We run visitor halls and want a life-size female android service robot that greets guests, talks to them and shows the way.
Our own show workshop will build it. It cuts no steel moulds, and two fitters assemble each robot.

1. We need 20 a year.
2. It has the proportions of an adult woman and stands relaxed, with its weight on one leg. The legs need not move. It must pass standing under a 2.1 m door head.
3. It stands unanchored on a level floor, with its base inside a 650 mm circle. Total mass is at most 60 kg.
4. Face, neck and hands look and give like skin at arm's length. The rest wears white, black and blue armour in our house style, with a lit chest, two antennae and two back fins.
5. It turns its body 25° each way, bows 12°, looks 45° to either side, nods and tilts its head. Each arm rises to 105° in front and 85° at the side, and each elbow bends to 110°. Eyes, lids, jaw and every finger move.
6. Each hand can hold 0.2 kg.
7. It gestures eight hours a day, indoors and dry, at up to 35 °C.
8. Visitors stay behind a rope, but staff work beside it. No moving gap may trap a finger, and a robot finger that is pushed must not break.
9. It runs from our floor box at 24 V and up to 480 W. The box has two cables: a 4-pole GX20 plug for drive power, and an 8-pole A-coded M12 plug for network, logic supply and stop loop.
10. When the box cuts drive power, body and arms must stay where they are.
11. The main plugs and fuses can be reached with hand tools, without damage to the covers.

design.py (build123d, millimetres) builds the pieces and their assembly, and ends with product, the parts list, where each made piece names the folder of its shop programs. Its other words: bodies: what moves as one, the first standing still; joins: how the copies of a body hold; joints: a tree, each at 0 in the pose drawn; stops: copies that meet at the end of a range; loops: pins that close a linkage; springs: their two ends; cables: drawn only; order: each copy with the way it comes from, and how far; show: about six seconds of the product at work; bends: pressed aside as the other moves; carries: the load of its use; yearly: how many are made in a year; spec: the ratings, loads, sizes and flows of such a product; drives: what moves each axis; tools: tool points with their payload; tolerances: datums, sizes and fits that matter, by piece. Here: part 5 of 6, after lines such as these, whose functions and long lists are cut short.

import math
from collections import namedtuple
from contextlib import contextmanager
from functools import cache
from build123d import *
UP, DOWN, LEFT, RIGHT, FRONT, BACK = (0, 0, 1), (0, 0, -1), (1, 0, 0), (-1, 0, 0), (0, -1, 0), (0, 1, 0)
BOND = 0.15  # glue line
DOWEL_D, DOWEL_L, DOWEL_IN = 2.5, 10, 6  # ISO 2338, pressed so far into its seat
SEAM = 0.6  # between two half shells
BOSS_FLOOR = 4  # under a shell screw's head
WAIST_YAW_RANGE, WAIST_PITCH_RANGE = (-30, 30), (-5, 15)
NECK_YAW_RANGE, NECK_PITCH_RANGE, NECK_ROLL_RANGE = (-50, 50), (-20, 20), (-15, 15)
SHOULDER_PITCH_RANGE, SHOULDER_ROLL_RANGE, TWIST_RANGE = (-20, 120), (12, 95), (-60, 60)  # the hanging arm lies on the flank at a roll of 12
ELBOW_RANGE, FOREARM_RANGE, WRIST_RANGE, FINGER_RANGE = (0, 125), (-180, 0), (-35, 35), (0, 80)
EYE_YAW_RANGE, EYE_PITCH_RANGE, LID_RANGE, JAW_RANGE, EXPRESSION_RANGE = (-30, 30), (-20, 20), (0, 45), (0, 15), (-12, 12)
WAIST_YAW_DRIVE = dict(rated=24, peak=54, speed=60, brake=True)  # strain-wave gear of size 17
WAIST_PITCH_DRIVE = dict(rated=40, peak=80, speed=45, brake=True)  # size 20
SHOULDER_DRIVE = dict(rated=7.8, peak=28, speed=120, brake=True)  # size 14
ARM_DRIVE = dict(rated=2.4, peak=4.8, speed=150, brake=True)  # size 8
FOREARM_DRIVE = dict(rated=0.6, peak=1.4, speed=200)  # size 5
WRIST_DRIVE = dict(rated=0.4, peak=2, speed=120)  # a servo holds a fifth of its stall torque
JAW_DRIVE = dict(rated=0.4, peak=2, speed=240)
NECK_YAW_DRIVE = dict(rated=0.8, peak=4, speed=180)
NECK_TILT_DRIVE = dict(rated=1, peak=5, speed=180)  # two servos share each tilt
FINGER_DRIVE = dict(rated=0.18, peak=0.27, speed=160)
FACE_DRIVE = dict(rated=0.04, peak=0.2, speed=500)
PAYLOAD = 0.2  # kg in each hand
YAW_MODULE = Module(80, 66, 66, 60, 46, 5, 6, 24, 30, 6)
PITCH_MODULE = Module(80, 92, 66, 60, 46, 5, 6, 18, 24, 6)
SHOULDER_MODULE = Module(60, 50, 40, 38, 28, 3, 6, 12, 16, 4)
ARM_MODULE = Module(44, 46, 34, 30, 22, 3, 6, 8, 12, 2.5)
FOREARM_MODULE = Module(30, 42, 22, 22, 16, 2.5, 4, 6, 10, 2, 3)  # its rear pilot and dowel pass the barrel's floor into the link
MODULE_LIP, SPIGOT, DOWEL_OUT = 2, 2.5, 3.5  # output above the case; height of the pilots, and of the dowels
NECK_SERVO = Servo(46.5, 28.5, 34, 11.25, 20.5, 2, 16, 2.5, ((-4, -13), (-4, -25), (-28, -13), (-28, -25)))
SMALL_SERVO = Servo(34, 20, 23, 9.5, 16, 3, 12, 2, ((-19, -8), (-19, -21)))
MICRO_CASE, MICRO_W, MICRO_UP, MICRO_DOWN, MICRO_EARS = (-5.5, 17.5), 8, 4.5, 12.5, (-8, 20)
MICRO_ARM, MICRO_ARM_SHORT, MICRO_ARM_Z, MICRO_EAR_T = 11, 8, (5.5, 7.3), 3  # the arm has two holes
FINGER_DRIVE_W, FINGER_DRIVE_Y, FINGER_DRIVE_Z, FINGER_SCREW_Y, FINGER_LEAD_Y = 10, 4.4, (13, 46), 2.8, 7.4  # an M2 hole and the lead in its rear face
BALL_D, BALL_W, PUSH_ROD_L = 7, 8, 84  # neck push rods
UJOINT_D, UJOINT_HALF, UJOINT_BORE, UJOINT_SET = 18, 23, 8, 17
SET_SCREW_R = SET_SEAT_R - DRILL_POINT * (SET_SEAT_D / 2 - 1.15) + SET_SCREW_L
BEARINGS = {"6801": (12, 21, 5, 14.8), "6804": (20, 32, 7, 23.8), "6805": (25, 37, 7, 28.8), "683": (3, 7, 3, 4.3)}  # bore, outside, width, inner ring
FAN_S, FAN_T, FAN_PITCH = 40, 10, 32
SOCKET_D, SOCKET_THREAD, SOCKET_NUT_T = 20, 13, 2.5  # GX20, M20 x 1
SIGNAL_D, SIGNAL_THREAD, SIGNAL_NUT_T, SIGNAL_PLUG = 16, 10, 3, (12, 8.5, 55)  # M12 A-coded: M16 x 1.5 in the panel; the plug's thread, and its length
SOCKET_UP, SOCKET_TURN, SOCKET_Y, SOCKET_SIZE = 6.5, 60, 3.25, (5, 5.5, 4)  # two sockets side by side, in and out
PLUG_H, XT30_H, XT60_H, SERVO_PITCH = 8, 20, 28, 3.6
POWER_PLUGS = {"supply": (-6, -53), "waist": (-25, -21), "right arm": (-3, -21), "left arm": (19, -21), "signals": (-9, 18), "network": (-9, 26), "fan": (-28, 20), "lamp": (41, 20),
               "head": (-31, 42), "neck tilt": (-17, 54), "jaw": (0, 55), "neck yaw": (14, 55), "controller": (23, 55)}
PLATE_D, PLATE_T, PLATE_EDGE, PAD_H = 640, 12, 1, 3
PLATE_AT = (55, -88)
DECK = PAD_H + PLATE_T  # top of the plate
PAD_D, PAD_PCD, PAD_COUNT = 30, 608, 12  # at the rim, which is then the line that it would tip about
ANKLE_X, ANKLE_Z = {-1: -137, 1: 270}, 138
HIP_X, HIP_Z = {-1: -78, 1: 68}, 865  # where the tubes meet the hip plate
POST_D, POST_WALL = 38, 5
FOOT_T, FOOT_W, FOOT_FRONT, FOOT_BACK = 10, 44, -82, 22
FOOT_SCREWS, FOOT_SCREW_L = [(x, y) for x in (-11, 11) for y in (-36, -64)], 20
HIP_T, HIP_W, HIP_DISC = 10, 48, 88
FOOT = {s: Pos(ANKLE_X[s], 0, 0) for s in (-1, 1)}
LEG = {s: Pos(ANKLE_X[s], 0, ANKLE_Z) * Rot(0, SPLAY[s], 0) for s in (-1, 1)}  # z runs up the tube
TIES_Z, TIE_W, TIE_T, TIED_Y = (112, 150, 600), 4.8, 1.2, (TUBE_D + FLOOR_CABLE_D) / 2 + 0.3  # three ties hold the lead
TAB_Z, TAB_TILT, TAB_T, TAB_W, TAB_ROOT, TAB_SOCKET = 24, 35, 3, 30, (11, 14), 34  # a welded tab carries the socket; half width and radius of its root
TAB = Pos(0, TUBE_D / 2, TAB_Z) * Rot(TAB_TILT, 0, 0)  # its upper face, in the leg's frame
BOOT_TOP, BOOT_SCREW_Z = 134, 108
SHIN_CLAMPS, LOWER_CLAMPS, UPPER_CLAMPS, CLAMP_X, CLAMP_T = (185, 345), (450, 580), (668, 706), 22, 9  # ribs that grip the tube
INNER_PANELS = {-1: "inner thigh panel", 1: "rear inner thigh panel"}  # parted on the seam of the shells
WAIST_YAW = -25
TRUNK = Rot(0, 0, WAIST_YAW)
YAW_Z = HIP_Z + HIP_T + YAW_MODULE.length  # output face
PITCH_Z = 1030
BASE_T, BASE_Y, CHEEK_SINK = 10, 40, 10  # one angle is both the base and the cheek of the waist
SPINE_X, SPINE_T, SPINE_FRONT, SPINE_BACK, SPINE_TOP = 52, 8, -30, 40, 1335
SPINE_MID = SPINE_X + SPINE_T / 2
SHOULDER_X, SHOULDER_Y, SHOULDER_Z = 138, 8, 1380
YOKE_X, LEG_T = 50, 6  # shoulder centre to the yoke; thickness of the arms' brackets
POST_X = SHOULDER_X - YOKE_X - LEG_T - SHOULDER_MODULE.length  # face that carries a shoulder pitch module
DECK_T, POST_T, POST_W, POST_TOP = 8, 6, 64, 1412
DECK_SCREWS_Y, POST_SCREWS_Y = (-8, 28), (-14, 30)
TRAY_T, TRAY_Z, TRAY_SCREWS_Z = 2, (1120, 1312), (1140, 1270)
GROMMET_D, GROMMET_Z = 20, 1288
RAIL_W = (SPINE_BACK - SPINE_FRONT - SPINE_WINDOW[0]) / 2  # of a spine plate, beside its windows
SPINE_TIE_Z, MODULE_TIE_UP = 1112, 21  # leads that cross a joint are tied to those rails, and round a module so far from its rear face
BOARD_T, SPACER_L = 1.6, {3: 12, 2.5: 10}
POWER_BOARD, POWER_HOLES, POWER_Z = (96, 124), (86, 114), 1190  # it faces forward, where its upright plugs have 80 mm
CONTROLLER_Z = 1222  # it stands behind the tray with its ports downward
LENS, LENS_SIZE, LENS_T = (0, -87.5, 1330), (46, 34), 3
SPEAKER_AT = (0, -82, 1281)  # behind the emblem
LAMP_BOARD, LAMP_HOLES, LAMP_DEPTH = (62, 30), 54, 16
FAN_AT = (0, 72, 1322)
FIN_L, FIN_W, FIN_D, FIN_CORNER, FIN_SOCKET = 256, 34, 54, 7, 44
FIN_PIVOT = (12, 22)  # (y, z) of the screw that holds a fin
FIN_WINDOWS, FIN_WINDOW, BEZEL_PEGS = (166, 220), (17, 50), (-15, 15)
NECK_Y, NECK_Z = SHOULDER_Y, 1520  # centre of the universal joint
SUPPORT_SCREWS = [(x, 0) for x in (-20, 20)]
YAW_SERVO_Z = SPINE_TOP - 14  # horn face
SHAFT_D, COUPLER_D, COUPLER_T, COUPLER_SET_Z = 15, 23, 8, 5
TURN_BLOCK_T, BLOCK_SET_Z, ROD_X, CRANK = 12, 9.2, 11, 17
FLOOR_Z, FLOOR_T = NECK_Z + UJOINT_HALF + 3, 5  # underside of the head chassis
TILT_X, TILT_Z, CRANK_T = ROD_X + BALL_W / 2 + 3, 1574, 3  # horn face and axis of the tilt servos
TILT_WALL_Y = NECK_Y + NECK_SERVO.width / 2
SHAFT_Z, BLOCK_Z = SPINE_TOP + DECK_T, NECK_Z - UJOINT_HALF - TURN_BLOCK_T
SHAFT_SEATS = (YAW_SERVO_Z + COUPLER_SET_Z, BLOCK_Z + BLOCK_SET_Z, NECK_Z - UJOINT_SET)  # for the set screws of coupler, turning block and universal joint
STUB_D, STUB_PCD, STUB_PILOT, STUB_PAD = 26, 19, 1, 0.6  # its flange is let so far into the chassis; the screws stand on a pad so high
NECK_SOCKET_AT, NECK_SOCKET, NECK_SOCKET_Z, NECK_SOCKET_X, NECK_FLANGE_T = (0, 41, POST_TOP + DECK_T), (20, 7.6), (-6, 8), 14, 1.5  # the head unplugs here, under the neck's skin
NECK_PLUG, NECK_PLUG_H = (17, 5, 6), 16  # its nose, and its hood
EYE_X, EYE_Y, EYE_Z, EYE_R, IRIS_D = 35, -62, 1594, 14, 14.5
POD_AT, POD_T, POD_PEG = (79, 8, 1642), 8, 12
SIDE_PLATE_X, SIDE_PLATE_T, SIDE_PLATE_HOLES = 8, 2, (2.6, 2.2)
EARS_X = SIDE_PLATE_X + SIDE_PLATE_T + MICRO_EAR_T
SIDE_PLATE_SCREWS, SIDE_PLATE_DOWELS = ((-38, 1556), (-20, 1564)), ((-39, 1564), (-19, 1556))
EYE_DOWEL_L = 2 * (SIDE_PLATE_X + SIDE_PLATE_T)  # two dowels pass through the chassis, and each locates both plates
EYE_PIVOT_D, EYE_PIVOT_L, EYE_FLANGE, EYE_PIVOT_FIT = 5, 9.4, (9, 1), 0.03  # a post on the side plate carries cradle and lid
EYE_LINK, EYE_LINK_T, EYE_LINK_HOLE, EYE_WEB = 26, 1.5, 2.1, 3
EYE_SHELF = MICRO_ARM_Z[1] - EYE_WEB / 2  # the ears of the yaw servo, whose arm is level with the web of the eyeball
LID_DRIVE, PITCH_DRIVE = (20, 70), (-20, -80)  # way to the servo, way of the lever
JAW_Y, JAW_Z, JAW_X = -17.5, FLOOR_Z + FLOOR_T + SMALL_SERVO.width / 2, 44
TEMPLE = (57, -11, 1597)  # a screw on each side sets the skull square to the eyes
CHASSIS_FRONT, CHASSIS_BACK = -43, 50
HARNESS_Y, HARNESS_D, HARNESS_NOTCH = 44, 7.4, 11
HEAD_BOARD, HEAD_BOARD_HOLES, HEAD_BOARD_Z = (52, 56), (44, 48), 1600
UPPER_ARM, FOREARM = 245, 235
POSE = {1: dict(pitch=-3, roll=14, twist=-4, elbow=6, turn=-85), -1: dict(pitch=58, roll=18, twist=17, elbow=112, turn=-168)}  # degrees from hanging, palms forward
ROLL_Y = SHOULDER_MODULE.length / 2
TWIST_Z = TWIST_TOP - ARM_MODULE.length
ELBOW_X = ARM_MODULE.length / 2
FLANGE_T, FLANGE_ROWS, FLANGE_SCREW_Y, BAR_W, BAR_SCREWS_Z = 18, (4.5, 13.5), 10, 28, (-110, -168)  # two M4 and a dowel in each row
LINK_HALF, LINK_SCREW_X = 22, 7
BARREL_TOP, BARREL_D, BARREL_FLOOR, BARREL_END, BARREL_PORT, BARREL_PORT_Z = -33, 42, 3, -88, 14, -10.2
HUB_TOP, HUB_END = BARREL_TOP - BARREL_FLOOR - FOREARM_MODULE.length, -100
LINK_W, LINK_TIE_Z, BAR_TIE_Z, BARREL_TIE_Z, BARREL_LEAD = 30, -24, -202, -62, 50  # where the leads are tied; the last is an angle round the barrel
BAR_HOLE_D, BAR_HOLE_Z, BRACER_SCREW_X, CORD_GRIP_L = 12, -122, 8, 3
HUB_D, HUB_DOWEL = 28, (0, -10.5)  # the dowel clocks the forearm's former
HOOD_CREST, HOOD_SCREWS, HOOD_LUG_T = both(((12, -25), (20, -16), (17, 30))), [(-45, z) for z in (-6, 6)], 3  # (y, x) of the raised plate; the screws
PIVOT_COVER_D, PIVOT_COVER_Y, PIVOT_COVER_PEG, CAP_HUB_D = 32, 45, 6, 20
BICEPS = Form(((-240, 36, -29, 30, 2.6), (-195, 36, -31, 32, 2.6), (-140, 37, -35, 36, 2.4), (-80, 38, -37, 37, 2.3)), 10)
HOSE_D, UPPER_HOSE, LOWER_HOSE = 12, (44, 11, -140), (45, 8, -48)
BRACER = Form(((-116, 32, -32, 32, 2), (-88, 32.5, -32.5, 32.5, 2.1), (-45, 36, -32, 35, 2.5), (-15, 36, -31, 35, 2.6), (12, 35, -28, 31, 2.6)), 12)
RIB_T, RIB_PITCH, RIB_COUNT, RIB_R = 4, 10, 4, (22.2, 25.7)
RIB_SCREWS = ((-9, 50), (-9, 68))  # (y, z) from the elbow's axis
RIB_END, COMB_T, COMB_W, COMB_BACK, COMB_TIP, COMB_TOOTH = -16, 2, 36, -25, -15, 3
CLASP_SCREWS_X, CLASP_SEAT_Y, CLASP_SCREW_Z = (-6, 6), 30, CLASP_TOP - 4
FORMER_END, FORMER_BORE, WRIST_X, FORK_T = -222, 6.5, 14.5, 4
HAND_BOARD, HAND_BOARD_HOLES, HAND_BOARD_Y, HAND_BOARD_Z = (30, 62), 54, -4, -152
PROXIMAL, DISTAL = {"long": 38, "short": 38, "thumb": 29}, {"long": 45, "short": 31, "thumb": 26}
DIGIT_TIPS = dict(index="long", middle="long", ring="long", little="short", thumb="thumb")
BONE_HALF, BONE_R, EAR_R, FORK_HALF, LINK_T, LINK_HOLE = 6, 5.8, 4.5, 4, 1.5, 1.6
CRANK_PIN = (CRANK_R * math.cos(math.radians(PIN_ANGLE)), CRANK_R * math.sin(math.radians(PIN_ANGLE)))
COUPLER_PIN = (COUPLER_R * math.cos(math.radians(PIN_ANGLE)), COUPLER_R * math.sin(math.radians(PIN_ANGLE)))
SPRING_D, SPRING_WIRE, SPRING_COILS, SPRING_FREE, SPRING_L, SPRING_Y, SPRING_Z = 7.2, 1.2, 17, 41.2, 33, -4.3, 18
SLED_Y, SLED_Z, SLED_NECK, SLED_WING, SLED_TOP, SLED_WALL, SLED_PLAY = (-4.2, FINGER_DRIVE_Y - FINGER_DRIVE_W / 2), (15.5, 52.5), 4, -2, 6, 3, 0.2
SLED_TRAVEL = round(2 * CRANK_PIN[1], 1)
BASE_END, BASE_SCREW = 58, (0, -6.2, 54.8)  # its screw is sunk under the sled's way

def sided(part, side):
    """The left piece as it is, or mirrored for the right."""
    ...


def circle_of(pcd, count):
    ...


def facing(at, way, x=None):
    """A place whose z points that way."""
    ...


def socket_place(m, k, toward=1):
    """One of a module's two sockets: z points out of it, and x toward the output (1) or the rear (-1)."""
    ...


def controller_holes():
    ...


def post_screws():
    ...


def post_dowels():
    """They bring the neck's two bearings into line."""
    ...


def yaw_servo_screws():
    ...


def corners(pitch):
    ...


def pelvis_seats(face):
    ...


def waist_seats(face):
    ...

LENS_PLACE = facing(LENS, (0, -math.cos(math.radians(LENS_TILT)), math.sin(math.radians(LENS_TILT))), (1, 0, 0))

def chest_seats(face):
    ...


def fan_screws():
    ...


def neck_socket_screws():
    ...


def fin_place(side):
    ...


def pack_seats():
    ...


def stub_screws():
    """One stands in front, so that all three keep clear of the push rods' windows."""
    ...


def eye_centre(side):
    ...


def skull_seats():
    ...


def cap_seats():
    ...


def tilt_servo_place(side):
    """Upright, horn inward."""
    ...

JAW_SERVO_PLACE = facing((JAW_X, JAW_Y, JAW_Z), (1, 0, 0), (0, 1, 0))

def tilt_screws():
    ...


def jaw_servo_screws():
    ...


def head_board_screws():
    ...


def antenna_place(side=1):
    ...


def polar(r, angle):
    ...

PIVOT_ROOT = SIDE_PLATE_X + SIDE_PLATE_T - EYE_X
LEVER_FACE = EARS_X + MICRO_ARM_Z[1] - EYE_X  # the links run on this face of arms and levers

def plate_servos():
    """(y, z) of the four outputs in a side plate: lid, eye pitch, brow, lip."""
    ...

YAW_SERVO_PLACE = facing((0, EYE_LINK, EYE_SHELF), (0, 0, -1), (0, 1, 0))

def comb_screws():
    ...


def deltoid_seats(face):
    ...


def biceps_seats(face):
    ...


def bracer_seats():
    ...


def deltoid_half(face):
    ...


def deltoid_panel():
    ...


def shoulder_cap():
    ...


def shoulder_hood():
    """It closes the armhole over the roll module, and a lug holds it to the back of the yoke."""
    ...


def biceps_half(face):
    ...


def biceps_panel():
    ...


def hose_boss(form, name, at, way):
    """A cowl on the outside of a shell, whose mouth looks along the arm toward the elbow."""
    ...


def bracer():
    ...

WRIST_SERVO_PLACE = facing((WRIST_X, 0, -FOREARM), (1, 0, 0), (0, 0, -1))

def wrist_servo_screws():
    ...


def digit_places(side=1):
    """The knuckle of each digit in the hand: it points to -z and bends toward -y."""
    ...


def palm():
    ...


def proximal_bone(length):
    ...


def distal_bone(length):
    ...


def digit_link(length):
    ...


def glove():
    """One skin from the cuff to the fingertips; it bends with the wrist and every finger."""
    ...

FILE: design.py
def make_left_deltoid_front():
    return sided(deltoid_half(-1), 1)


def make_right_deltoid_front():
    return sided(deltoid_half(-1), -1)


def make_left_deltoid_back():
    return sided(deltoid_half(1), 1)


def make_right_deltoid_back():
    return sided(deltoid_half(1), -1)


def make_left_deltoid_panel():
    return sided(deltoid_panel(), 1)


def make_right_deltoid_panel():
    return sided(deltoid_panel(), -1)


def make_left_shoulder_cap():
    return sided(shoulder_cap(), 1)


def make_right_shoulder_cap():
    return sided(shoulder_cap(), -1)


def make_left_shoulder_hood():
    return sided(shoulder_hood(), 1)


def make_right_shoulder_hood():
    return sided(shoulder_hood(), -1)


def make_left_biceps_front():
    return sided(biceps_half(-1), 1)


def make_right_biceps_front():
    return sided(biceps_half(-1), -1)


def make_left_biceps_back():
    return sided(biceps_half(1), 1)


def make_right_biceps_back():
    return sided(biceps_half(1), -1)


def make_left_biceps_panel():
    return sided(biceps_panel(), 1)


def make_right_biceps_panel():
    return sided(biceps_panel(), -1)


def make_left_upper_hose_boss():
    return sided(hose_boss(BICEPS, "upper hose boss", UPPER_HOSE, -1), 1)


def make_right_upper_hose_boss():
    return sided(hose_boss(BICEPS, "upper hose boss", UPPER_HOSE, -1), -1)


def make_left_lower_hose_boss():
    return sided(hose_boss(BRACER, "lower hose boss", LOWER_HOSE, 1), 1)


def make_right_lower_hose_boss():
    return sided(hose_boss(BRACER, "lower hose boss", LOWER_HOSE, 1), -1)


def make_left_bracer():
    return sided(bracer(), 1)


def make_right_bracer():
    return sided(bracer(), -1)


def make_left_palm():
    return sided(palm(), 1)


def make_right_palm():
    return sided(palm(), -1)


def make_left_glove():
    return sided(glove(), 1)


def make_right_glove():
    return sided(glove(), -1)


def make_proximal_bone():
    return proximal_bone(PROXIMAL["long"])


def make_thumb_bone():
    return proximal_bone(PROXIMAL["thumb"])


def make_finger_link():
    return digit_link(PROXIMAL["long"])


def make_thumb_link():
    return digit_link(PROXIMAL["thumb"])


def make_thumb_distal_bone():
    return distal_bone(DISTAL["thumb"])


def make_long_distal_bone():
    return distal_bone(DISTAL["long"])


def make_short_distal_bone():
    return distal_bone(DISTAL["short"])


# ---------------------------------------------------------------- where each copy stands, what it moves with, and the order of assembly

PLACES, BODIES, STEPS = {}, {}, [[]]
JOINS, JOINTS, LOOPS, STOPS, SPRINGS, DRIVES, BENDS, TOOLS = ([] for _ in range(8))
SIDES = {1: "Left", -1: "Right"}
HERE = Location()


def across(x, y, z, side=1):
    """A place whose z points to that side and whose x points back."""
    return facing((x, y, z), (side, 0, 0), BACK)


class Link(namedtuple("Link", "body frame")):
    """A body, and the frame in which its places and ways are given."""

    def at(self, *point):
        return list((self.frame * Pos(*point)).position)

    def way(self, way):
        return list((self.frame * Pos(way)).position - self.frame.position)

    def via(self, *points, side=1):
        """Points on a cable's way, mirrored for the right side."""
        return [(self.body, Vector(self.at(side * x, y, z))) for x, y, z in points]

    def moved(self, place, body=None):
        return Link(body or self.body, self.frame * place)

    def copy(self, piece, place=HERE, **joins):
        PLACES.setdefault(piece, []).append(self.frame * place)
        name = f"{piece}-{len(PLACES[piece])}"
        BODIES.setdefault(self.body, []).append(name)
        JOINS.extend([name, other, how] for how, others in joins.items() for other in ([others] if isinstance(others, str) else others))
        return name

    def step(self, copies, way, travel=120):
        """They come from that way, or along a list of moves that is given from their place outward."""
        how = {"path": [self.way(move) for move in way]} if isinstance(way, list) else {"from": self.way(way), "travel": travel}
        STEPS[-1].append({"put": list(copies), **(how if STEPS[-1] else {})})

    def put(self, piece, way, place=HERE, travel=120, **joins):
        name = self.copy(piece, place, **joins)
        self.step([name], way, travel)
        return name

    def screws(self, piece, way, points, travel=40, then=None, **joins):
        """Screws or pins whose heads bear at the points and look that way."""
        names = [self.copy(piece, facing(point, way), **joins) for point in points]
        self.step(names, [tuple(Vector(way) * travel), then] if then else way, travel)
        return names

    def tie(self, piece, round_what, *places):
        STEPS[-1].append({"put": [self.copy(piece, place, tie=round_what) for place in places], "in_place": "tied"})

    def unit(self, pieces, way, place, moving, travel=120, **joins):
        """A bought unit: its first piece stays with this body, its second goes with the moving one."""
        names = [self.copy(pieces[0], place, **joins), Link(moving, self.frame).copy(pieces[1], place)]
        self.step(names, way, travel)
        return names

    def bearing(self, size, way, place, inner_body, travel=40):
        return self.unit((f"Bearing {size} outer ring", f"Bearing {size} inner ring"), way, place, inner_body, travel)

    def joint(self, name, moves, at, axis, span=None, kind="hinge", **more):
        JOINTS.append({"name": name, "type": kind, "on": self.body, "moves": moves, "at": self.at(*at), "axis": self.way(axis), **({"range": list(span)} if span else {}), **more})

    def axis(self, name, moves, at, axis, span, by, rating, drawn=0, flexes=None, **more):
        """A driven joint; its span is counted from the rest pose, and it is drawn so far from there."""
        self.joint(name, moves, at, axis, [v - drawn for v in span], **({"flexes": flexes} if flexes else {}))
        DRIVES.append({"joint": name, "by": by, **rating, **more})

    def loop(self, other, at, axis, **more):
        LOOPS.append({"between": [self.body, other], "at": self.at(*at), "axis": self.way(axis), **more})

    @contextmanager
    def group(self, name, way, travel=120):
        """What is built aside, and then comes from that way."""
        STEPS.append([])
        yield
        steps = STEPS.pop()
        STEPS[-1].append({"group": name, "steps": steps})
        self.step([f"@{name}"], way, travel)


def bolt_module(link, place, m, length, grip, output):
    """The screws through a plate of that grip into one end of the module at that place."""
    z = grip if output else -m.length - grip
    link.moved(place).screws(f"Screw M{m.screw}x{length}", UP if output else DOWN, [(x, y, z) for x, y in circle_of(m.out_pcd if output else m.rear_pcd, m.count)])


def plug_in(link, m, case, strap, *plugs):
    """Angle plugs (socket, toward) in the module at the link's origin, and the tie that takes the pull off the first."""
    for k, toward in plugs:
        link.put("Module plug", LEFT, socket_place(m, k, toward), 60, press=case)
    link.tie(strap, case, Pos(0, 0, MODULE_TIE_UP - m.length) * Rot(90 - 90 * plugs[0][0], 0, 0))


def seat_screws(link, piece, seats, travel=100):
    link.screws(piece, (0, seats[0][3], 0), [(x, y + face * BOSS_FLOOR, z) for x, y, z, face, _ in seats], travel)


def lay_stand():
    stand = Link("stand", HERE)
    plate = stand.put("Floor plate", UP, Pos(*PLATE_AT, PAD_H))
    stand.step([stand.copy("Rubber pad", Pos(PLATE_AT[0] + x, PLATE_AT[1] + y, PAD_H), glue=plate) for x, y in circle_of(PAD_PCD, PAD_COUNT)], DOWN, 20)
    with stand.group("weldment", UP, 40):
        hip, tubes = stand.put("Hip plate", UP, Pos(0, 0, HIP_Z)), {}
        for s, side in SIDES.items():
            tubes[s] = stand.put(f"{side} leg tube", DOWN, LEG[s], 40, weld=hip)
            stand.moved(LEG[s] * TAB).put(f"{side} socket tab", BACK, Pos(0, 0, -TAB_T), 40, weld=tubes[s])
            post = stand.put("Foot post", DOWN, FOOT[s] * Pos(0, 0, DECK + FOOT_T), 40, weld=tubes[s])
            stand.put("Foot plate", DOWN, FOOT[s] * Pos(0, 0, DECK), 40, weld=post)
    stand.screws("Foot screw", DOWN, [(ANKLE_X[s] + x, y, PAD_H) for s in SIDES for x, y in FOOT_SCREWS])
    return stand, tubes


def lay_leg(stand, s, tube):
    side, foot, leg = SIDES[s], stand.moved(FOOT[s]), stand.moved(LEG[s])

    def shells(front, back, clamps):
        halves = [leg.put(front, FRONT, clamp=tube), leg.put(back, BACK, clamp=tube)]
        seat_screws(leg, "Tapping screw 2.9x13", [(x, SEAM / 2, z, 1, 2.9) for x in (-CLAMP_X, CLAMP_X) for z in clamps])
        return halves

    inlet = leg.moved(TAB * Pos(0, TAB_SOCKET, 0))
    socket, nut, cable_plug = ("Signal socket", "Signal nut", "Signal plug") if s > 0 else ("Cable socket", "Socket nut", "Cable plug")
    inlet.put(socket, [(0, 0, 14), (0, 60, 0)])
    inlet.put(nut, DOWN, Pos(0, 0, -TAB_T - (SIGNAL_NUT_T if s > 0 else SOCKET_NUT_T)), 20)
    leg.tie("Cable tie", tube, *(Pos(0, 0, z) for z in TIES_Z))
    shin = shells("Shin front", "Shin back", SHIN_CLAMPS)
    lower = shells(f"{side} lower thigh front", f"{side} lower thigh back", LOWER_CLAMPS)
    upper = shells(f"{side} upper thigh front", f"{side} upper thigh back", UPPER_CLAMPS)
    boot = []
    for piece, face in (("Boot toe", -1), ("Boot heel", 1)):
        boot.append(foot.put(piece, (0, face, 0), travel=180))
        seat_screws(foot, "Screw M4x10", [(0, face * POST_D / 2, BOOT_SCREW_Z, face, 4)])
    foot.put("Toe lamp", UP, travel=40, glue=boot[0])
    foot.put("Ankle strut", FRONT, glue=foot.put("Ankle tongue", FRONT, glue=boot[0]))
    for half, name in SIDES.items():
        foot.put(f"{name} ankle cover", (half, 0, 0), travel=60, glue=boot)
        leg.put(f"{name} calf panel", (half, 0, 0), travel=60, glue=shin)
    crest = leg.put("Shin crest", FRONT, glue=shin[0])
    for (face, piece), shell in zip(INNER_PANELS.items(), upper):
        leg.put(f"{side} {piece}", (0, face, 0), glue=shell)
    outer = leg.put(f"{side} outer thigh panel", (s, 0, 0), glue=lower)
    hip = leg.put(f"{side} hip panel", (s, 0, 0), glue=upper)
    leg.put(f"{side} hip disc", (s, 0, 0), glue=hip)
    leg.put(f"{side} thigh clip", FRONT, glue=hip)
    leg.put(f"{side} thigh lamp", (s, 0, 0), glue=outer)
    leg.put(f"{side} knee lamp", FRONT, glue=lower[0])
    leg.put("Knee guard", FRONT, glue=crest)
    inlet.put(cable_plug, DOWN, Pos(0, 0, -SIGNAL_THREAD * (s > 0)), 20)


def lay_waist(stand):
    pelvis, chest = Link("pelvis", TRUNK), Link("chest", TRUNK)
    place = Pos(0, 0, YAW_Z)
    yaw = [stand.copy("Waist yaw module", place * Rot(0, 0, SOCKET_TURN)), pelvis.copy("Waist yaw output", place)]
    stand.step(yaw, UP)
    bolt_module(stand, place, YAW_MODULE, 20, HIP_T, False)
    plug_in(stand.moved(place * Rot(0, 0, SOCKET_TURN)), YAW_MODULE, yaw[0], "Yaw tie", (1, 1))
    stand.axis("waist yaw", "pelvis", (0, 0, YAW_Z), UP, WAIST_YAW_RANGE, yaw, WAIST_YAW_DRIVE, WAIST_YAW)
    base = pelvis.put("Waist base", UP, place)
    bolt_module(pelvis, place, YAW_MODULE, 20, BASE_T, True)
    place = across(SPINE_X, 0, PITCH_Z)
    pitch = pelvis.unit(("Waist pitch module", "Waist pitch output"), LEFT, place, "chest")
    bolt_module(pelvis, place, PITCH_MODULE, 16, BASE_T / 2, False)
    pelvis.axis("waist pitch", "chest", (0, 0, PITCH_Z), LEFT, WAIST_PITCH_RANGE, pitch, WAIST_PITCH_DRIVE)
    stub = pelvis.put("Idler stub", RIGHT, across(-SPINE_X, 0, PITCH_Z, -1), 40, press=base)
    _, inner = chest.bearing("6804", RIGHT, across(-SPINE_X, 0, PITCH_Z, -1), "pelvis")
    JOINS.append([inner, stub, "press"])
    spine = {-1: chest.put("Right spine plate", RIGHT, across(-SPINE_X - SPINE_T, 0, PITCH_Z), 40), 1: chest.put("Left spine plate", LEFT, place, 40)}
    bolt_module(chest, place, PITCH_MODULE, 20, SPINE_T, True)
    plug_in(pelvis.moved(place), PITCH_MODULE, pitch[0], "Pitch tie", (1, 1), (-1, 1))
    for strap, s, y in (("Front spine tie", -1, SPINE_FRONT + RAIL_W / 2), ("Front spine tie", 1, SPINE_FRONT + RAIL_W / 2), ("Rear spine tie", 1, SPINE_BACK - RAIL_W / 2)):
        chest.tie(strap, spine[s], Pos(s * SPINE_MID, y, SPINE_TIE_Z) * Rot(0, 0, 90 * s))
    return pelvis, chest


def lay_shoulders(chest):
    """The two decks, with the neck's shaft and the shoulder pitch modules between them."""
    deck_top, axis, neck = SPINE_TOP + DECK_T, chest.moved(Pos(0, NECK_Y, 0)), Link("neck", TRUNK * Pos(0, NECK_Y, 0))
    deck = axis.put("Shoulder deck", UP, Pos(0, 0, SPINE_TOP), 40)
    chest.screws("Screw M4x16", UP, [(s * SPINE_MID, y, deck_top) for s in SIDES for y in DECK_SCREWS_Y])
    lower = axis.bearing("6801", UP, Pos(0, 0, deck_top - BEARINGS["6801"][2]), "neck")
    with neck.group("neck shaft", UP):  # its upper bearing is pressed on at the bench
        shaft = neck.put("Neck shaft", UP, Pos(0, 0, deck_top), press=lower[1])
        upper = axis.bearing("6801", UP, Pos(0, 0, POST_TOP), "neck", 120)
    place = facing((0, 0, YAW_SERVO_Z), UP, BACK)
    with axis.group("neck yaw drive", DOWN, 40):  # it centres itself on the shaft before its screws are tightened
        servo = axis.unit(("Neck servo", "Neck servo horn"), UP, place, "neck")
        neck.put("Neck coupler", UP, place, 20)
        neck.moved(place).screws("Screw M2x12", UP, [(x, y, COUPLER_T) for x, y in circle_of(NECK_SERVO.horn_pcd, 4)])
        axis.put("Neck servo mount", UP, Pos(0, 0, YAW_SERVO_Z - NECK_SERVO.horn_t), 30)
    neck.screws("Set screw", BACK, [(0, SET_SCREW_R, SHAFT_SEATS[0])])
    axis.screws("Screw M2.5x30", UP, [(x, y, deck_top) for x, y in yaw_servo_screws()])
    axis.axis("neck yaw", "neck", (0, 0, deck_top), UP, NECK_YAW_RANGE, servo, NECK_YAW_DRIVE)
    axis.screws("Dowel", UP, [(x, y, deck_top - DOWEL_IN) for x, y in post_dowels()], press=deck)
    modules = {}
    for s, side in SIDES.items():
        place = across(s * (POST_X + SHOULDER_MODULE.length), SHOULDER_Y, SHOULDER_Z, s)
        with chest.group(f"{side.lower()} shoulder drive", UP):
            post = chest.put("Shoulder post", UP, across(s * (POST_X - POST_T / 2) - POST_T / 2, SHOULDER_Y, SHOULDER_Z))
            axis.screws("Dowel", UP, [(x, y, POST_TOP - DOWEL_IN) for x, y in post_dowels() if x * s > 0], press=post)
            chest.put("Cable bush", (-s, 0, 0), across(s * (POST_X - POST_T), SHOULDER_Y, SHOULDER_Z, -s), 20, press=post)
            modules[s] = [chest.copy("Shoulder module", place), Link(f"{side.lower()} shoulder", TRUNK).copy("Shoulder output", place * Rot(0, 0, -s * POSE[s]["pitch"]))]
            chest.step(modules[s], (s, 0, 0))
            bolt_module(chest, place, SHOULDER_MODULE, 12, POST_T, False)
    axis.screws("Screw M3x16", DOWN, [(x, y, SPINE_TOP) for x, y in post_screws()], 70, (0, 120, 0))
    axis.put("Neck deck", UP, Pos(0, 0, POST_TOP))
    JOINS.extend([[lower[0], deck, "press"], [upper[1], shaft, "press"]])
    axis.screws("Screw M3x16", UP, [(x, y, POST_TOP + DECK_T) for x, y in post_screws()])
    with chest.group("neck support", UP, 160):
        support = chest.put("Neck support", UP)
        socket = chest.put("Neck socket", DOWN, Pos(NECK_SOCKET_AT), 20)
        chest.screws("Tapping screw 2.2x6.5", DOWN, [(x, y, NECK_SOCKET_AT[2] - NECK_FLANGE_T) for x, y in neck_socket_screws()])
    axis.screws("Screw M3x10", UP, [(x, y, POST_TOP + DECK_T + 3) for x, y in SUPPORT_SCREWS])
    chest.put("Neck plug", [(0, 0, NECK_PLUG[2] + 0.5), (0, -16, 0), (0, 0, 120)], Pos(NECK_SOCKET_AT) * Pos(0, 0, NECK_SOCKET_Z[1]), press=socket)
    return modules, chest.put("Neck skin", UP, travel=200, press=support)


def lay_boards(chest):
    boards = (("Motion controller", "Controller spacer", 2.5, controller_holes(), CONTROLLER_Z, 1), ("Power board", "Board spacer", 3, corners(POWER_HOLES), POWER_Z, -1))
    with chest.group("electronics", BACK):
        tray = chest.put("Board tray", BACK, facing((0, SPINE_BACK, 0), BACK, RIGHT))
        chest.put("Grommet", BACK, facing((0, SPINE_BACK + TRAY_T / 2, GROMMET_Z), BACK), 20, snap=tray)
        for piece, spacer, d, holes, z, face in boards:
            side = chest.moved(facing((0, SPINE_BACK + TRAY_T * (face > 0), z), (0, face, 0), (-face, 0, 0)))
            side.screws(spacer, UP, [(x, y, 0) for x, y in holes])
            side.screws(f"Screw M{d}x6", DOWN, [(x, y, -TRAY_T) for x, y in holes])
            side.put(piece, UP, Pos(0, 0, SPACER_L[d]), 40)
            side.screws(f"Screw M{d}x6", UP, [(x, y, SPACER_L[d] + BOARD_T) for x, y in holes])
    chest.screws("Screw M4x10", BACK, [(s * SPINE_MID, SPINE_BACK + TRAY_T, z) for s in SIDES for z in TRAY_SCREWS_Z])


def lay_pelvis_armour(pelvis):
    liners = {}
    for face, name in ((-1, "front"), (1, "back")):
        liners[face] = pelvis.put(f"Pelvis liner {name}", (0, face, 0))
        seat_screws(pelvis, "Screw M4x12", pelvis_seats(face))
    front = pelvis.put("Pelvis front", FRONT, glue=liners[-1])
    pelvis.put("Pelvis back", BACK, glue=liners[1])
    pelvis.step([pelvis.copy(piece, glue=front) for piece in ("Belly panel", "Crotch tab", "Left hip clip", "Right hip clip")], FRONT)


def lay_waist_armour(chest):
    liners = []
    for face, name in ((-1, "front"), (1, "back")):
        liners.append(chest.put(f"Waist liner {name}", (0, face, 0)))
        seat_screws(chest, "Screw M4x12", waist_seats(face))
    for s, side in SIDES.items():
        for level in ("upper", "middle", "lower"):
            plate = chest.put(f"{side} {level} flank plate", (s, 0, 0), glue=liners)
            chest.put(f"{side} {level} flank insert", (s, 0, 0), glue=plate)
    for count in ("First", "Second", "Third", "Fourth"):
        chest.put(f"{count} belly insert", FRONT, glue=chest.put(f"{count} belly segment", FRONT, glue=liners[0]))


def lay_chest_armour(chest):
    """It closes last, when head and arms are plugged in; nothing is bonded across its seam, so each shell comes off by its screws."""
    lamp = chest.moved(LENS_PLACE)

    def armhole_trim(shell, piece, turn):
        for s, side in SIDES.items():
            chest.put(f"{side} {piece}", (s, 0, 0), glue=shell)
            chest.put("Shoulder ring", (s, 0, 0), across(0, SHOULDER_Y, SHOULDER_Z, s) * Rot(0, 0, turn), glue=shell)

    with chest.group("breastplate", FRONT, 160):
        front = chest.put("Breastplate", FRONT)
        armhole_trim(front, "armpit panel", 180)
        chest.put("Loudspeaker", BACK, facing(SPEAKER_AT, FRONT), glue=front)
        lamp.put("Lamp board", DOWN, Pos(0, 0, -LAMP_DEPTH - BOARD_T))
        lamp.screws("Tapping screw 2.2x6.5", DOWN, [(s * LAMP_HOLES / 2, 0, -LAMP_DEPTH - BOARD_T) for s in SIDES])
    seat_screws(chest, "Screw M4x12", chest_seats(-1))
    with chest.group("back shell", BACK):
        back = chest.put("Back shell", BACK)
        armhole_trim(back, "rear armpit panel", 0)
        chest.put("Fan", FRONT, facing(FAN_AT, FRONT, LEFT))
        chest.screws("Tapping screw 2.9x16", FRONT, [(x, FAN_AT[1] - FAN_T, z) for x, z in fan_screws()])
    seat_screws(chest, "Screw M4x16", chest_seats(1))
    sternum = chest.put("Sternum panel", FRONT, glue=front)
    lamp.put("Chest lens", UP, Pos(0, 0, 1 - LENS_T), glue=sternum)
    chest.put("Chest emblem", FRONT, glue=sternum)
    for s, side in SIDES.items():
        for piece in ("bust panel", "bust pad", "bust lamp", "collar yoke"):
            chest.put(f"{side} {piece}", FRONT, glue=front)
    pack = chest.put("Back pack", BACK)
    seat_screws(chest, "Tapping screw 2.9x13", pack_seats(), 130)
    for s, side in SIDES.items():
        fin = chest.moved(fin_place(s))
        blade = fin.put("Back fin", UP)
        fin.screws("Tapping screw 2.9x16", (s, 0, 0), [(s * (FIN_W / 2 + 4), *FIN_PIVOT)])
        for z in FIN_WINDOWS:
            place = facing((0, -FIN_D / 2, z), FRONT, LEFT)
            fin.put("Fin window", FRONT, place * Pos(0, 0, 4), 20, glue=fin.put("Fin bezel", FRONT, place, 20, glue=blade))
        chest.put(f"{side} pack plate", (s, 0, 0), glue=pack)


def micro_servo(link, place, body, turn, way):
    names = [link.copy("Micro servo", place), Link(body, link.frame).copy("Micro servo arm", place * Rot(0, 0, turn))]
    link.step(names, way, 40)
    return names


def parallel_link(base, lever, arm, name, place, tip, levers):
    """A link that keeps a servo's arm parallel to a lever. The place lies on their faces at the lever's pivot, with x toward the servo."""
    bar, (x, y) = base.moved(place, f"{name} link"), tip
    bar.put("Eye link", UP, Pos(x, y, 0.1), 8)
    for body, along, held in ((lever, 0, levers[0]), (arm, EYE_LINK, levers[1])):
        base.moved(place, body).screws("Headed pin 2x3.5", UP, [(x + along, y, EYE_LINK_T + 0.2)], 8, press=held)
    base.moved(place).joint(f"{name} arm", arm, (EYE_LINK, 0, 0), UP)
    base.moved(place, lever).joint(f"{name} link", bar.body, (x, y, 0), UP)
    bar.loop(arm, (x + EYE_LINK, y, 0), UP)

def lay_eye(head, s):
    side, Side = SIDES[s].lower(), SIDES[s]
    eye, out, servos = head.moved(Pos(eye_centre(s))), (s, 0, 0), {}
    cradle, globe, lid = (eye.moved(HERE, f"{side} {name}") for name in ("eye cradle", "eye", "lid"))
    with head.group(f"{side} eye unit", [(s * (SIDE_PLATE_T + 1), 0, 0), (0, -120, 0)]):
        head.put("Head side plate", out, across(s * (SIDE_PLATE_X + SIDE_PLATE_T / 2) - SIDE_PLATE_T / 2, EYE_Y, EYE_Z))
        for (y, z), name, turn in zip(plate_servos(), ("lid", "eye pitch", "brow", "lip"), (LID_DRIVE[1], PITCH_DRIVE[1], 180, 180)):
            servos[name] = micro_servo(head, across(s * EARS_X, y, z, s), f"{side} {name} arm", s * turn, out)
            head.screws("Screw M2x5", (-s, 0, 0), [(s * SIDE_PLATE_X, y + ear, z) for ear in MICRO_EARS])
            if turn == 180:
                arm = head.moved(HERE, f"{side} {name} arm")
                BENDS.append(["Face skin-1", arm.screws("Knurled pin 2x6", out, [(s * (EARS_X + MICRO_ARM_Z[0]), y - MICRO_ARM, z)], press=servos[name][1])[0]])
                head.axis(f"{side} {name}", arm.body, (s * EARS_X, y, z), RIGHT, EXPRESSION_RANGE, servos[name], FACE_DRIVE)
        eye.put("Eye pivot", out, across(s * PIVOT_ROOT, 0, 0, s), 20)
        eye.screws("Screw M3x6", (-s, 0, 0), [(s * (PIVOT_ROOT - SIDE_PLATE_T), 0, 0)])
        with eye.group(f"{side} eye gimbal", out, 40):
            frame = cradle.put(f"{Side} eye cradle", UP)
            servos["eye yaw"] = micro_servo(cradle, YAW_SERVO_PLACE, f"{side} eye yaw arm", s * 90, DOWN)
            cradle.screws("Screw M2x6", UP, [(0, EYE_LINK + ear, EYE_SHELF + MICRO_EAR_T + 3) for ear in MICRO_EARS])
            shell = lid.put(f"{Side} eyelid", FRONT, travel=40)
        eye.screws("Wafer screw", out, [(s * (PIVOT_ROOT + EYE_PIVOT_L), 0, 0)], 7, (0, 0, -40))
        with eye.group(f"{side} eyeball", DOWN, 40):
            white = globe.put("Eyeball", FRONT, Rot(0, 90 - 90 * s, 0))
            globe.put("Iris", FRONT, travel=20, glue=white)
        cradle.screws("Headed pin 2x6", DOWN, [(0, 0, -EYE_WEB / 2 - 0.1)], press=frame)
        parallel_link(cradle, globe.body, f"{side} eye yaw arm", f"{side} eye yaw", facing((0, 0, -EYE_WEB / 2), DOWN, BACK), (0, s * MICRO_ARM_SHORT), (white, servos["eye yaw"][1]))
        for name, lever, held, (toward, turn) in (("lid", lid, shell, LID_DRIVE), ("eye pitch", cradle, frame, PITCH_DRIVE)):
            tip = polar(MICRO_ARM, s * (turn - toward))
            parallel_link(eye, lever.body, f"{side} {name} arm", f"{side} {name}", facing((s * LEVER_FACE, 0, 0), out, polar(1, toward)), (tip.Y, tip.Z), (held, servos[name][1]))
    head.screws("Tapping screw 2.2x6.5", out, [(s * (SIDE_PLATE_X + SIDE_PLATE_T), y, z) for y, z in SIDE_PLATE_SCREWS])
    eye.axis(f"{side} lid", lid.body, (0, 0, 0), LEFT, LID_RANGE, servos["lid"], FACE_DRIVE)
    eye.axis(f"{side} eye pitch", cradle.body, (0, 0, 0), LEFT, EYE_PITCH_RANGE, servos["eye pitch"], FACE_DRIVE)
    cradle.axis(f"{side} eye yaw", globe.body, (0, 0, 0), UP, EYE_YAW_RANGE, servos["eye yaw"], FACE_DRIVE)


def lay_jaw(head):
    jaw = head.moved(HERE, "jaw")
    servo = head.unit(("Small servo", "Small servo horn"), LEFT, JAW_SERVO_PLACE, "jaw", 60)
    head.screws("Screw M2x8", DOWN, [(x, y, FLOOR_Z + 1) for x, y in jaw_servo_screws()])
    head.screws("Jaw insert", RIGHT, [(-JAW_X, JAW_Y, JAW_Z)], press="Head chassis-1")
    with jaw.group("jaw", FRONT):
        bone = jaw.put("Jaw", FRONT)
        outer, _ = jaw.bearing("683", LEFT, across(-JAW_X, JAW_Y, JAW_Z, -1), "head")
    jaw.moved(JAW_SERVO_PLACE).screws("Screw M2x8", UP, [(x, y, 4) for x, y in circle_of(SMALL_SERVO.horn_pcd, 4)])
    head.screws("Screw M3x8", RIGHT, [(-JAW_X - BEARINGS["683"][2], JAW_Y, JAW_Z)])
    head.axis("jaw", "jaw", (0, JAW_Y, JAW_Z), LEFT, JAW_RANGE, servo, JAW_DRIVE)
    JOINS.append([outer, bone, "glue"])
    BENDS.append(["Face skin-1", bone])


def lay_head(neck_skin):
    head, turning, cross = Link("head", TRUNK), Link("neck", TRUNK), Link("neck cross", TRUNK)
    centre, rod_y, tilts = (0, NECK_Y, NECK_Z), NECK_Y + CRANK, []
    with head.group("head", UP, 260):
        chassis = head.put("Head chassis", UP)
        head.screws("Eye dowel", LEFT, [(-EYE_DOWEL_L / 2, y, z) for y, z in SIDE_PLATE_DOWELS], 70, press=chassis)
        head.put("Head stub", DOWN, Pos(0, NECK_Y, FLOOR_Z), 30)
        head.screws("Screw M3x8", UP, [(x, NECK_Y + y, FLOOR_Z + FLOOR_T + STUB_PAD) for x, y in stub_screws()])
        head.step([head.copy("Universal joint yoke", facing(centre, DOWN, BACK)), cross.copy("Universal joint cross", Pos(centre)), turning.copy("Universal joint yoke", Pos(centre))], DOWN, 30)
        head.screws("Set screw", LEFT, [(SET_SCREW_R, NECK_Y, NECK_Z + UJOINT_SET)])
        turning.put("Turning block", DOWN, Pos(0, NECK_Y, BLOCK_Z), 30)
        for s, Side in SIDES.items():
            side = Side.lower()
            crank, bar = head.moved(HERE, f"{side} crank"), head.moved(HERE, f"{side} push rod")
            top, foot = (s * ROD_X, rod_y, TILT_Z), (s * ROD_X, rod_y, TILT_Z - PUSH_ROD_L)
            with head.group(f"{side} tilt drive", UP):
                tilts.append(head.unit(("Neck servo", "Neck servo horn"), UP, tilt_servo_place(s), crank.body))
                horn = crank.moved(across(s * TILT_X, NECK_Y, TILT_Z, -s))
                horn.put("Tilt crank", UP, travel=20)
                horn.screws("Screw M2x6", UP, [(x, y, CRANK_T) for x, y in circle_of(NECK_SERVO.horn_pcd, 4)])
                head.step([bar.copy("Push rod", Pos(foot)), crank.copy("Rod ball", across(*top)), turning.copy("Rod ball", across(*foot))], (-s, 0, 0), 30)
                crank.screws("Screw M3x12", (-s, 0, 0), [(s * (ROD_X - BALL_W / 2), *top[1:])])
            head.screws("Screw M2.5x8", BACK, [(x, TILT_WALL_Y + 4, z) for x, z in tilt_screws() if x * s > 0])
            turning.screws("Screw M3x12", (s, 0, 0), [(s * (ROD_X + BALL_W / 2), *foot[1:])])
            head.joint(f"{side} crank", crank.body, (s * TILT_X, NECK_Y, TILT_Z), LEFT)
            crank.joint(f"{side} push rod", bar.body, top, UP, kind="ball")
            bar.loop("neck", foot, UP, type="ball")
        for s in SIDES:
            lay_eye(head, s)
        lay_jaw(head)
        head.put("Head grommet", BACK, Pos(0, HARNESS_Y, FLOOR_Z + FLOOR_T / 2), 20, snap=chassis)
        head.put("Head board", BACK, facing((0, CHASSIS_BACK, HEAD_BOARD_Z), BACK, RIGHT))
        head.screws("Tapping screw 2.2x6.5", BACK, [(x, CHASSIS_BACK + BOARD_T, z) for x, z in head_board_screws()])
        skull = head.put("Skull", FRONT)
        seat_screws(head, "Tapping screw 2.2x9.5", skull_seats())
        for s in SIDES:
            head.screws("Tapping screw 2.2x9.5", (s, 0, 0), [(s * (TEMPLE[0] + BOSS_FLOOR), *TEMPLE[1:])])
        face = head.put("Face skin", FRONT, press=skull)
        head.step([head.copy(f"{side} {piece}", sew=face) for side in SIDES.values() for piece in ("lash strip", "eyebrow")], FRONT)  # band and lace are stitched through the skin
        cap = head.put("Skull cap", BACK)
        seat_screws(head, "Tapping screw 2.9x13", cap_seats())
    turning.screws("Set screw", BACK, [(0, NECK_Y + SET_SCREW_R, z) for z in SHAFT_SEATS[1:]], 80)
    turning.axis("neck pitch", "neck cross", centre, LEFT, NECK_PITCH_RANGE, tilts[0], NECK_TILT_DRIVE, **{"with": "neck roll"})
    cross.axis("neck roll", "head", centre, BACK, NECK_ROLL_RANGE, tilts[1], NECK_TILT_DRIVE, **{"with": "neck pitch"})
    head.put("Wig", UP, travel=240, glue=cap)
    BENDS.append([neck_skin, face])
    for s, side in SIDES.items():
        pod = head.moved(Pos(s * POD_AT[0], *POD_AT[1:]))
        shell = pod.put(f"{side} ear pod", (s, 0, 0), glue=cap)
        pod.put("Ear peg", (s, 0, 0), across(s * (POD_T + 9), 0, 0, s), glue=shell)
        clip = pod.put(f"{side} antenna clip", UP, glue=shell)
        pod.moved(antenna_place(s)).put("Antenna", UP, glue=clip)


def lay_digit(hand, name, place, kind):
    base, length = hand.moved(place), PROXIMAL[kind]
    link_piece, bone_piece = ("Thumb link", "Thumb bone") if kind == "thumb" else ("Finger link", "Proximal bone")
    near, far, bar, sled, slider = (base.moved(HERE, f"{name} {part}") for part in ("proximal", "distal", "link", "sled", "rod"))
    middle, anchor, pin = Pos(0, 0, -length), (-COUPLER_PIN[0], COUPLER_PIN[1]), (COUPLER_PIN[0], COUPLER_PIN[1] - length)
    with base.group(name, DOWN, 60):
        bed = base.put("Finger base", BACK)
        bar.put(link_piece, FRONT, facing((-LINK_T / 2, *anchor), LEFT, (0, pin[0] - anchor[0], -length)), 20)
        base.screws("Knurled pin 1.5x6", LEFT, [(-3, *anchor)], 15, press=bed)
        tip = far.put(f"{kind.capitalize()} distal bone", DOWN, middle, 20)
        far.screws("Knurled pin 1.5x6", LEFT, [(-3, *pin)], 15, press=tip)
        bone = near.put(bone_piece, BACK, travel=20)
        sled.put("Servo sled", UP, travel=50)
        spring = base.put("Finger spring", FRONT, Pos(0, SPRING_Y, SPRING_Z), 20)
        servo = sled.unit(("Finger servo", "Finger servo rod"), BACK, HERE, slider.body, 20)
        sled.screws("Screw M2x6", UP, [(0, FINGER_SCREW_Y, FINGER_DRIVE_Z[1] + SLED_WALL)], 20)
        near.screws("Knurled pin 2x12", LEFT, [(-BONE_HALF, 0, 0), (-BONE_HALF, 0, -length), (-BONE_HALF, *CRANK_PIN)], 15, press=bone)
    base.screws("Tapping screw 2.2x6.5", BACK, [BASE_SCREW])
    base.axis(name, near.body, (0, 0, 0), RIGHT, FINGER_RANGE, servo, FINGER_DRIVE)
    STOPS.append({"joint": name, "at": FINGER_RANGE[0], "between": [bone, bed]})
    near.joint(f"{name} tip", far.body, (0, 0, -length), RIGHT)
    base.joint(f"{name} link", bar.body, (0, *anchor), RIGHT)
    base.joint(f"{name} sled", sled.body, (0, SPRING_Y, SPRING_Z), UP, (-SLED_TRAVEL, SLED_TRAVEL), "slide")  # it moves only when the finger is overloaded
    SPRINGS.append({"copy": spring, "from": [base.body, base.at(0, SPRING_Y, SPRING_Z)], "to": [sled.body, base.at(0, SPRING_Y, SPRING_Z + SPRING_L)], "window": True})
    sled.joint(f"{name} rod", slider.body, (0, FINGER_DRIVE_Y, 20), DOWN, (0, round(2 * CRANK_PIN[1] + 0.05, 2)), "slide")
    bar.loop(far.body, (0, *pin), RIGHT)
    slider.loop(near.body, (0, *CRANK_PIN), RIGHT, type="slot", along=base.way(BACK))


def lay_hand(wrist, s):
    side, Side, turn = SIDES[s].lower(), SIDES[s], Rot(0, 0, 90 - 90 * s)
    hand = wrist.moved(Pos(0, 0, -FOREARM), f"{side} hand")
    former = wrist.put("Forearm former", DOWN, travel=40)
    wrist.screws("Screw M2.5x30", DOWN, [(x, y, HUB_END - 4) for x, y in circle_of(FOREARM_MODULE.out_pcd, FOREARM_MODULE.count)], 140)
    wrist.put("Hand board", BACK, facing((0, HAND_BOARD_Y, HAND_BOARD_Z), BACK, RIGHT), 40)
    wrist.screws("Tapping screw 2.2x6.5", BACK, [(0, HAND_BOARD_Y + BOARD_T, HAND_BOARD_Z + k * HAND_BOARD_HOLES / 2) for k in (-1, 1)])
    servo = wrist.unit(("Wrist servo", "Wrist servo horn"), DOWN, turn * WRIST_SERVO_PLACE, hand.body, 40)
    for face in (-1, 1):
        wrist.screws("Screw M2x6", (0, face, 0), [(x, face * (SMALL_SERVO.width / 2 + 2), z) for x, z in wrist_servo_screws()])
    with hand.group(f"{side} hand", DOWN, 40):
        palm = hand.put(f"{Side} palm", DOWN)
        for name, place in digit_places(s).items():
            lay_digit(hand, f"{side} {name}", place, DIGIT_TIPS[name])
    hand.moved(across(s * WRIST_X, 0, 0, s)).screws("Screw M2x8", UP, [(x, y, FORK_T) for x, y in circle_of(SMALL_SERVO.horn_pcd, 4)])
    hand.screws("Wrist pin", (-s, 0, 0), [(-s * (WRIST_X + 0.2 + FORK_T), 0, 0)], press=palm)
    skin = hand.put(f"{Side} glove", DOWN, HERE, 340, press=[former, palm])  # rolled on over the powdered hand, once its leads are plugged in
    for angle in (0, 180):
        face = wrist.moved(Rot(0, 0, angle))
        face.put("Cuff clasp", BACK, travel=40)
        face.screws("Tapping screw 2.2x9.5", BACK, [(x, CLASP_SEAT_Y, CLASP_SCREW_Z) for x in CLASP_SCREWS_X])
    wrist.axis(f"{side} wrist", hand.body, (0, 0, -FOREARM), RIGHT, WRIST_RANGE, servo, WRIST_DRIVE, flexes=skin)
    TOOLS.append({"on": palm, "at": hand.at(0, -30, -80), "payload_kg": PAYLOAD})


def lay_arm(chest, s, pitch_module):
    side, Side, pose, out, turn = SIDES[s].lower(), SIDES[s], POSE[s], (s, 0, 0), Rot(0, 0, 90 - 90 * s)
    root = chest.moved(Pos(s * SHOULDER_X, SHOULDER_Y, SHOULDER_Z))
    yoke = root.moved(Rot(-pose["pitch"], 0, 0), f"{side} shoulder")
    deltoid = yoke.moved(Rot(0, -s * pose["roll"], 0), f"{side} deltoid")
    upper = deltoid.moved(Rot(0, 0, s * pose["twist"]), f"{side} upper arm")
    fore = upper.moved(Pos(0, 0, -UPPER_ARM) * Rot(-pose["elbow"], 0, 0), f"{side} forearm")
    wrist = fore.moved(Rot(0, 0, s * pose["turn"]), f"{side} wrist")
    bracket = yoke.put("Shoulder yoke", out, Rot(0, 90 - 90 * s, 0))
    bolt_module(yoke, across(-s * (YOKE_X + LEG_T), 0, 0, s), SHOULDER_MODULE, 12, LEG_T, True)
    roll_place = facing((0, -ROLL_Y, 0), FRONT, LEFT)
    roll_case = yoke.moved(roll_place * Rot(0, 0, 90 + s * (90 - SOCKET_TURN)))
    roll = [roll_case.copy("Shoulder module"), deltoid.copy("Shoulder output", roll_place)]
    yoke.step(roll, [(0, -DOWEL_OUT - 1, 0), (s * 120, 0, 0)])
    bolt_module(yoke, roll_place, SHOULDER_MODULE, 12, LEG_T, False)
    yoke.put("Cable bush", BACK, facing((0, ROLL_Y + LEG_T, 0), BACK), 20, press=bracket)
    plug_in(roll_case, SHOULDER_MODULE, roll[0], "Roll tie", (s, 1), (-s, -1))
    with deltoid.group(f"{side} arm", [(0, -4, 0), (s * 160, 0, 0)]):
        hanger = deltoid.put("Upper arm link", UP)
        place = facing((0, 0, TWIST_Z), DOWN, (-s, 0, 0))
        twist = [deltoid.copy("Arm module", place), upper.copy("Arm output", place)]
        deltoid.step(twist, DOWN)
        bolt_module(deltoid, place, ARM_MODULE, 12, LEG_T, False)
        plug_in(deltoid.moved(place), ARM_MODULE, twist[0], "Twist tie", (s, 1), (-s, -1))
        flange = upper.put("Twist flange", DOWN, turn * Pos(0, 0, TWIST_Z - FLANGE_T))
        bolt_module(upper, place, ARM_MODULE, 25, FLANGE_T, True)
        upper.screws("Dowel", out, [(s * (ELBOW_X - DOWEL_IN), 0, TWIST_Z - z) for z in FLANGE_ROWS], press=flange)
        bar = upper.put("Elbow bar", out, turn * across(ELBOW_X, 0, -UPPER_ARM))
        upper.screws("Screw M4x16", out, [(s * (ELBOW_X + LEG_T), k * FLANGE_SCREW_Y, TWIST_Z - z) for k in (-1, 1) for z in FLANGE_ROWS])
        upper.put("Bar grommet", out, across(s * (ELBOW_X + LEG_T / 2), 0, BAR_HOLE_Z), 20, snap=bar)
        upper.tie("Bar tie", bar, Pos(s * (ELBOW_X + LEG_T / 2), 0, BAR_TIE_Z) * Rot(0, 90 - 90 * s, 0) * Rot(0, 0, 90))
        elbow_place = across(-s * ELBOW_X, 0, 0, -s)
        elbow = [upper.copy("Arm module", Pos(0, 0, -UPPER_ARM) * elbow_place * Rot(0, 0, -s * SOCKET_TURN)), fore.copy("Arm output", elbow_place * turn)]
        upper.step(elbow, (-s, 0, 0))
        bolt_module(upper, Pos(0, 0, -UPPER_ARM) * elbow_place, ARM_MODULE, 12, LEG_T, False)
        ribs = upper.moved(Pos(0, 0, -UPPER_ARM))
        with ribs.group(f"{side} elbow ribs", (-s, 0, 0)):
            for k in range(RIB_COUNT):
                x = ELBOW_X - (RIB_COUNT - k) * RIB_PITCH
                ribs.put("Elbow rib", out, across(s * (x + RIB_T * (s < 0)), 0, 0), 60)
                if k == 0:
                    ribs.screws("Screw M3x45", (-s, 0, 0), [(s * x, y, z) for y, z in RIB_SCREWS], 60)
                ribs.put("Rib spacer", out, across(s * (x + (RIB_T if s > 0 else RIB_PITCH)), 0, 0), 60)
        biceps = []
        for face, name in ((-1, "front"), (1, "back")):
            biceps.append(upper.put(f"{Side} biceps {name}", (0, face, 0)))
            seat_screws(upper, "Screw M3x10", [(s * x, *rest) for x, *rest in biceps_seats(face)])
        upper.put(f"{Side} biceps panel", FRONT, glue=biceps[0])
        upper.put(f"{Side} upper hose boss", out, glue=biceps[1])
        with fore.group(f"{side} forearm frame", [(-s * 4, 0, 0), (0, 0, -120)]):
            crank = fore.put("Forearm link", UP, turn)
            barrel = fore.put("Forearm barrel", DOWN, Pos(0, 0, BARREL_TOP))
            place = facing((0, 0, HUB_TOP), DOWN, BACK)
            forearm = [fore.copy("Forearm module", place), wrist.copy("Forearm output", place)]
            fore.step(forearm, DOWN)
            fore.screws("Low head screw", UP, [(x, y, BARREL_TOP + LEG_T) for x, y in circle_of(FOREARM_MODULE.rear_pcd, FOREARM_MODULE.count)])
            fore.put("Cord grip", UP, Pos(0, 0, BARREL_TOP + SPIGOT), 20, press=crank)
            fore.tie("Barrel tie", barrel, Pos(0, 0, BARREL_TIE_Z) * Rot(0, 90 - 90 * s, 0) * Rot(0, 0, BARREL_LEAD))
            fore.put("Barrel collar", FRONT, travel=40, glue=barrel)
            fore.put("Elbow comb", FRONT, facing((0, -LINK_HALF, 0), FRONT, LEFT), 40)
            fore.screws("Screw M3x8", FRONT, [(x, -LINK_HALF - COMB_T, z) for x, z in comb_screws()])
            with wrist.group(f"{side} forearm hub", DOWN, 40):
                hub = wrist.put("Forearm hub", DOWN, Pos(0, 0, HUB_TOP))
                JOINS.append([fore.bearing("6805", UP, Pos(0, 0, BARREL_END), wrist.body)[1], hub, "press"])
                wrist.screws("Dowel", DOWN, [(*HUB_DOWEL, HUB_END + DOWEL_IN)], press=hub)
                wrist.put("Cord grip", DOWN, Pos(0, 0, HUB_END + 3.5), 20, press=hub)
        bolt_module(fore, elbow_place, ARM_MODULE, 12, LEG_T, True)
        fore.put("Elbow cover", (-s, 0, 0), across(-s * (ELBOW_X + LEG_T), 0, 0, -s), glue=crank)
        upper.put("Elbow cover", out, across(s * (ELBOW_X + LEG_T), 0, -UPPER_ARM, s), glue=bar)
        shell = fore.put(f"{Side} bracer", DOWN)
        seat_screws(fore, "Screw M3x10", bracer_seats())
        fore.put("Elbow guard", BACK, glue=shell)
        fore.put("Cuff", DOWN, glue=shell)
        cowl = fore.put(f"{Side} lower hose boss", out, glue=shell)
        fore.put("Hose ferrule", [(0, 0, 5), (s * 40, 0, 0)], Pos(s * LOWER_HOSE[0], *LOWER_HOSE[1:]), glue=cowl)
        lay_hand(wrist, s)
    bolt_module(deltoid, roll_place, SHOULDER_MODULE, 12, LEG_T, True)
    deltoid.tie("Link tie", hanger, Pos(0, -ROLL_Y - LEG_T / 2, LINK_TIE_Z) * Rot(0, 90 - 90 * s, 0) * Rot(180, 0, 0))
    halves = []
    for face, name in ((-1, "front"), (1, "back")):
        halves.append(deltoid.put(f"{Side} deltoid {name}", [(0, face * 44, 0), (s * 140, 0, 0)]))
        seat_screws(deltoid, "Screw M3x10", deltoid_seats(face))
    deltoid.put(f"{Side} deltoid panel", [(0, -12, 0), (s * 100, 0, 0)], glue=halves[0])
    cap = deltoid.put(f"{Side} shoulder cap", out, glue=halves)
    deltoid.put("Shoulder louvre", out, turn, glue=cap)
    yoke.put(f"{Side} shoulder hood", [(0, 0, 60), (s * 140, 0, 0)])
    yoke.screws("Screw M3x8", BACK, [(s * x, ROLL_Y + LEG_T + HOOD_LUG_T, z) for x, z in HOOD_SCREWS])
    for face in (-1, 1):
        deltoid.put("Pivot cover", [(0, face * 12, 0), (s * 100, 0, 0)], facing((0, face * (PIVOT_COVER_Y + BOND), 0), (0, face, 0)), glue=cap)
    root.axis(f"{side} shoulder pitch", yoke.body, (0, 0, 0), RIGHT, SHOULDER_PITCH_RANGE, pitch_module, SHOULDER_DRIVE, pose["pitch"])
    yoke.axis(f"{side} shoulder roll", deltoid.body, (0, 0, 0), (0, -s, 0), SHOULDER_ROLL_RANGE, roll, SHOULDER_DRIVE, pose["roll"])
    deltoid.axis(f"{side} arm twist", upper.body, (0, 0, TWIST_Z), (0, 0, s), TWIST_RANGE, twist, ARM_DRIVE, pose["twist"])
    upper.axis(f"{side} elbow", fore.body, (0, 0, -UPPER_ARM), RIGHT, ELBOW_RANGE, elbow, ARM_DRIVE, pose["elbow"])
    fore.axis(f"{side} forearm turn", wrist.body, (0, 0, HUB_TOP), (0, 0, s), FOREARM_RANGE, forearm, FOREARM_DRIVE, pose["turn"])
    return yoke, deltoid, upper, fore, wrist


def lay_robot():
    stand, tubes = lay_stand()
    pelvis, chest = lay_waist(stand)
    modules, skin = lay_shoulders(chest)
    lay_boards(chest)
    lay_pelvis_armour(pelvis)
    stand.put("Crotch cover", DOWN, glue="Hip plate-1")
    for s in SIDES:
        lay_leg(stand, s, tubes[s])
    lay_waist_armour(chest)
    lay_head(skin)
    arms = {s: lay_arm(chest, s, modules[s]) for s in SIDES}
    lay_chest_armour(chest)
    return arms


ARMS = lay_robot()


# ---------------------------------------------------------------- wiring


def on(copy, *point):
    """A point in a copy's own coordinates, on the body that carries it."""
    piece, _, number = copy.rpartition("-")
    return next(body for body, names in BODIES.items() if copy in names), (PLACES[piece][int(number) - 1] * Pos(*point)).position


def plug(copy, plugs, name, high):
    return on(copy, *plugs[name], BOARD_T + high)


def power(name, high=PLUG_H):
    return plug("Power board-1", POWER_PLUGS, name, high)
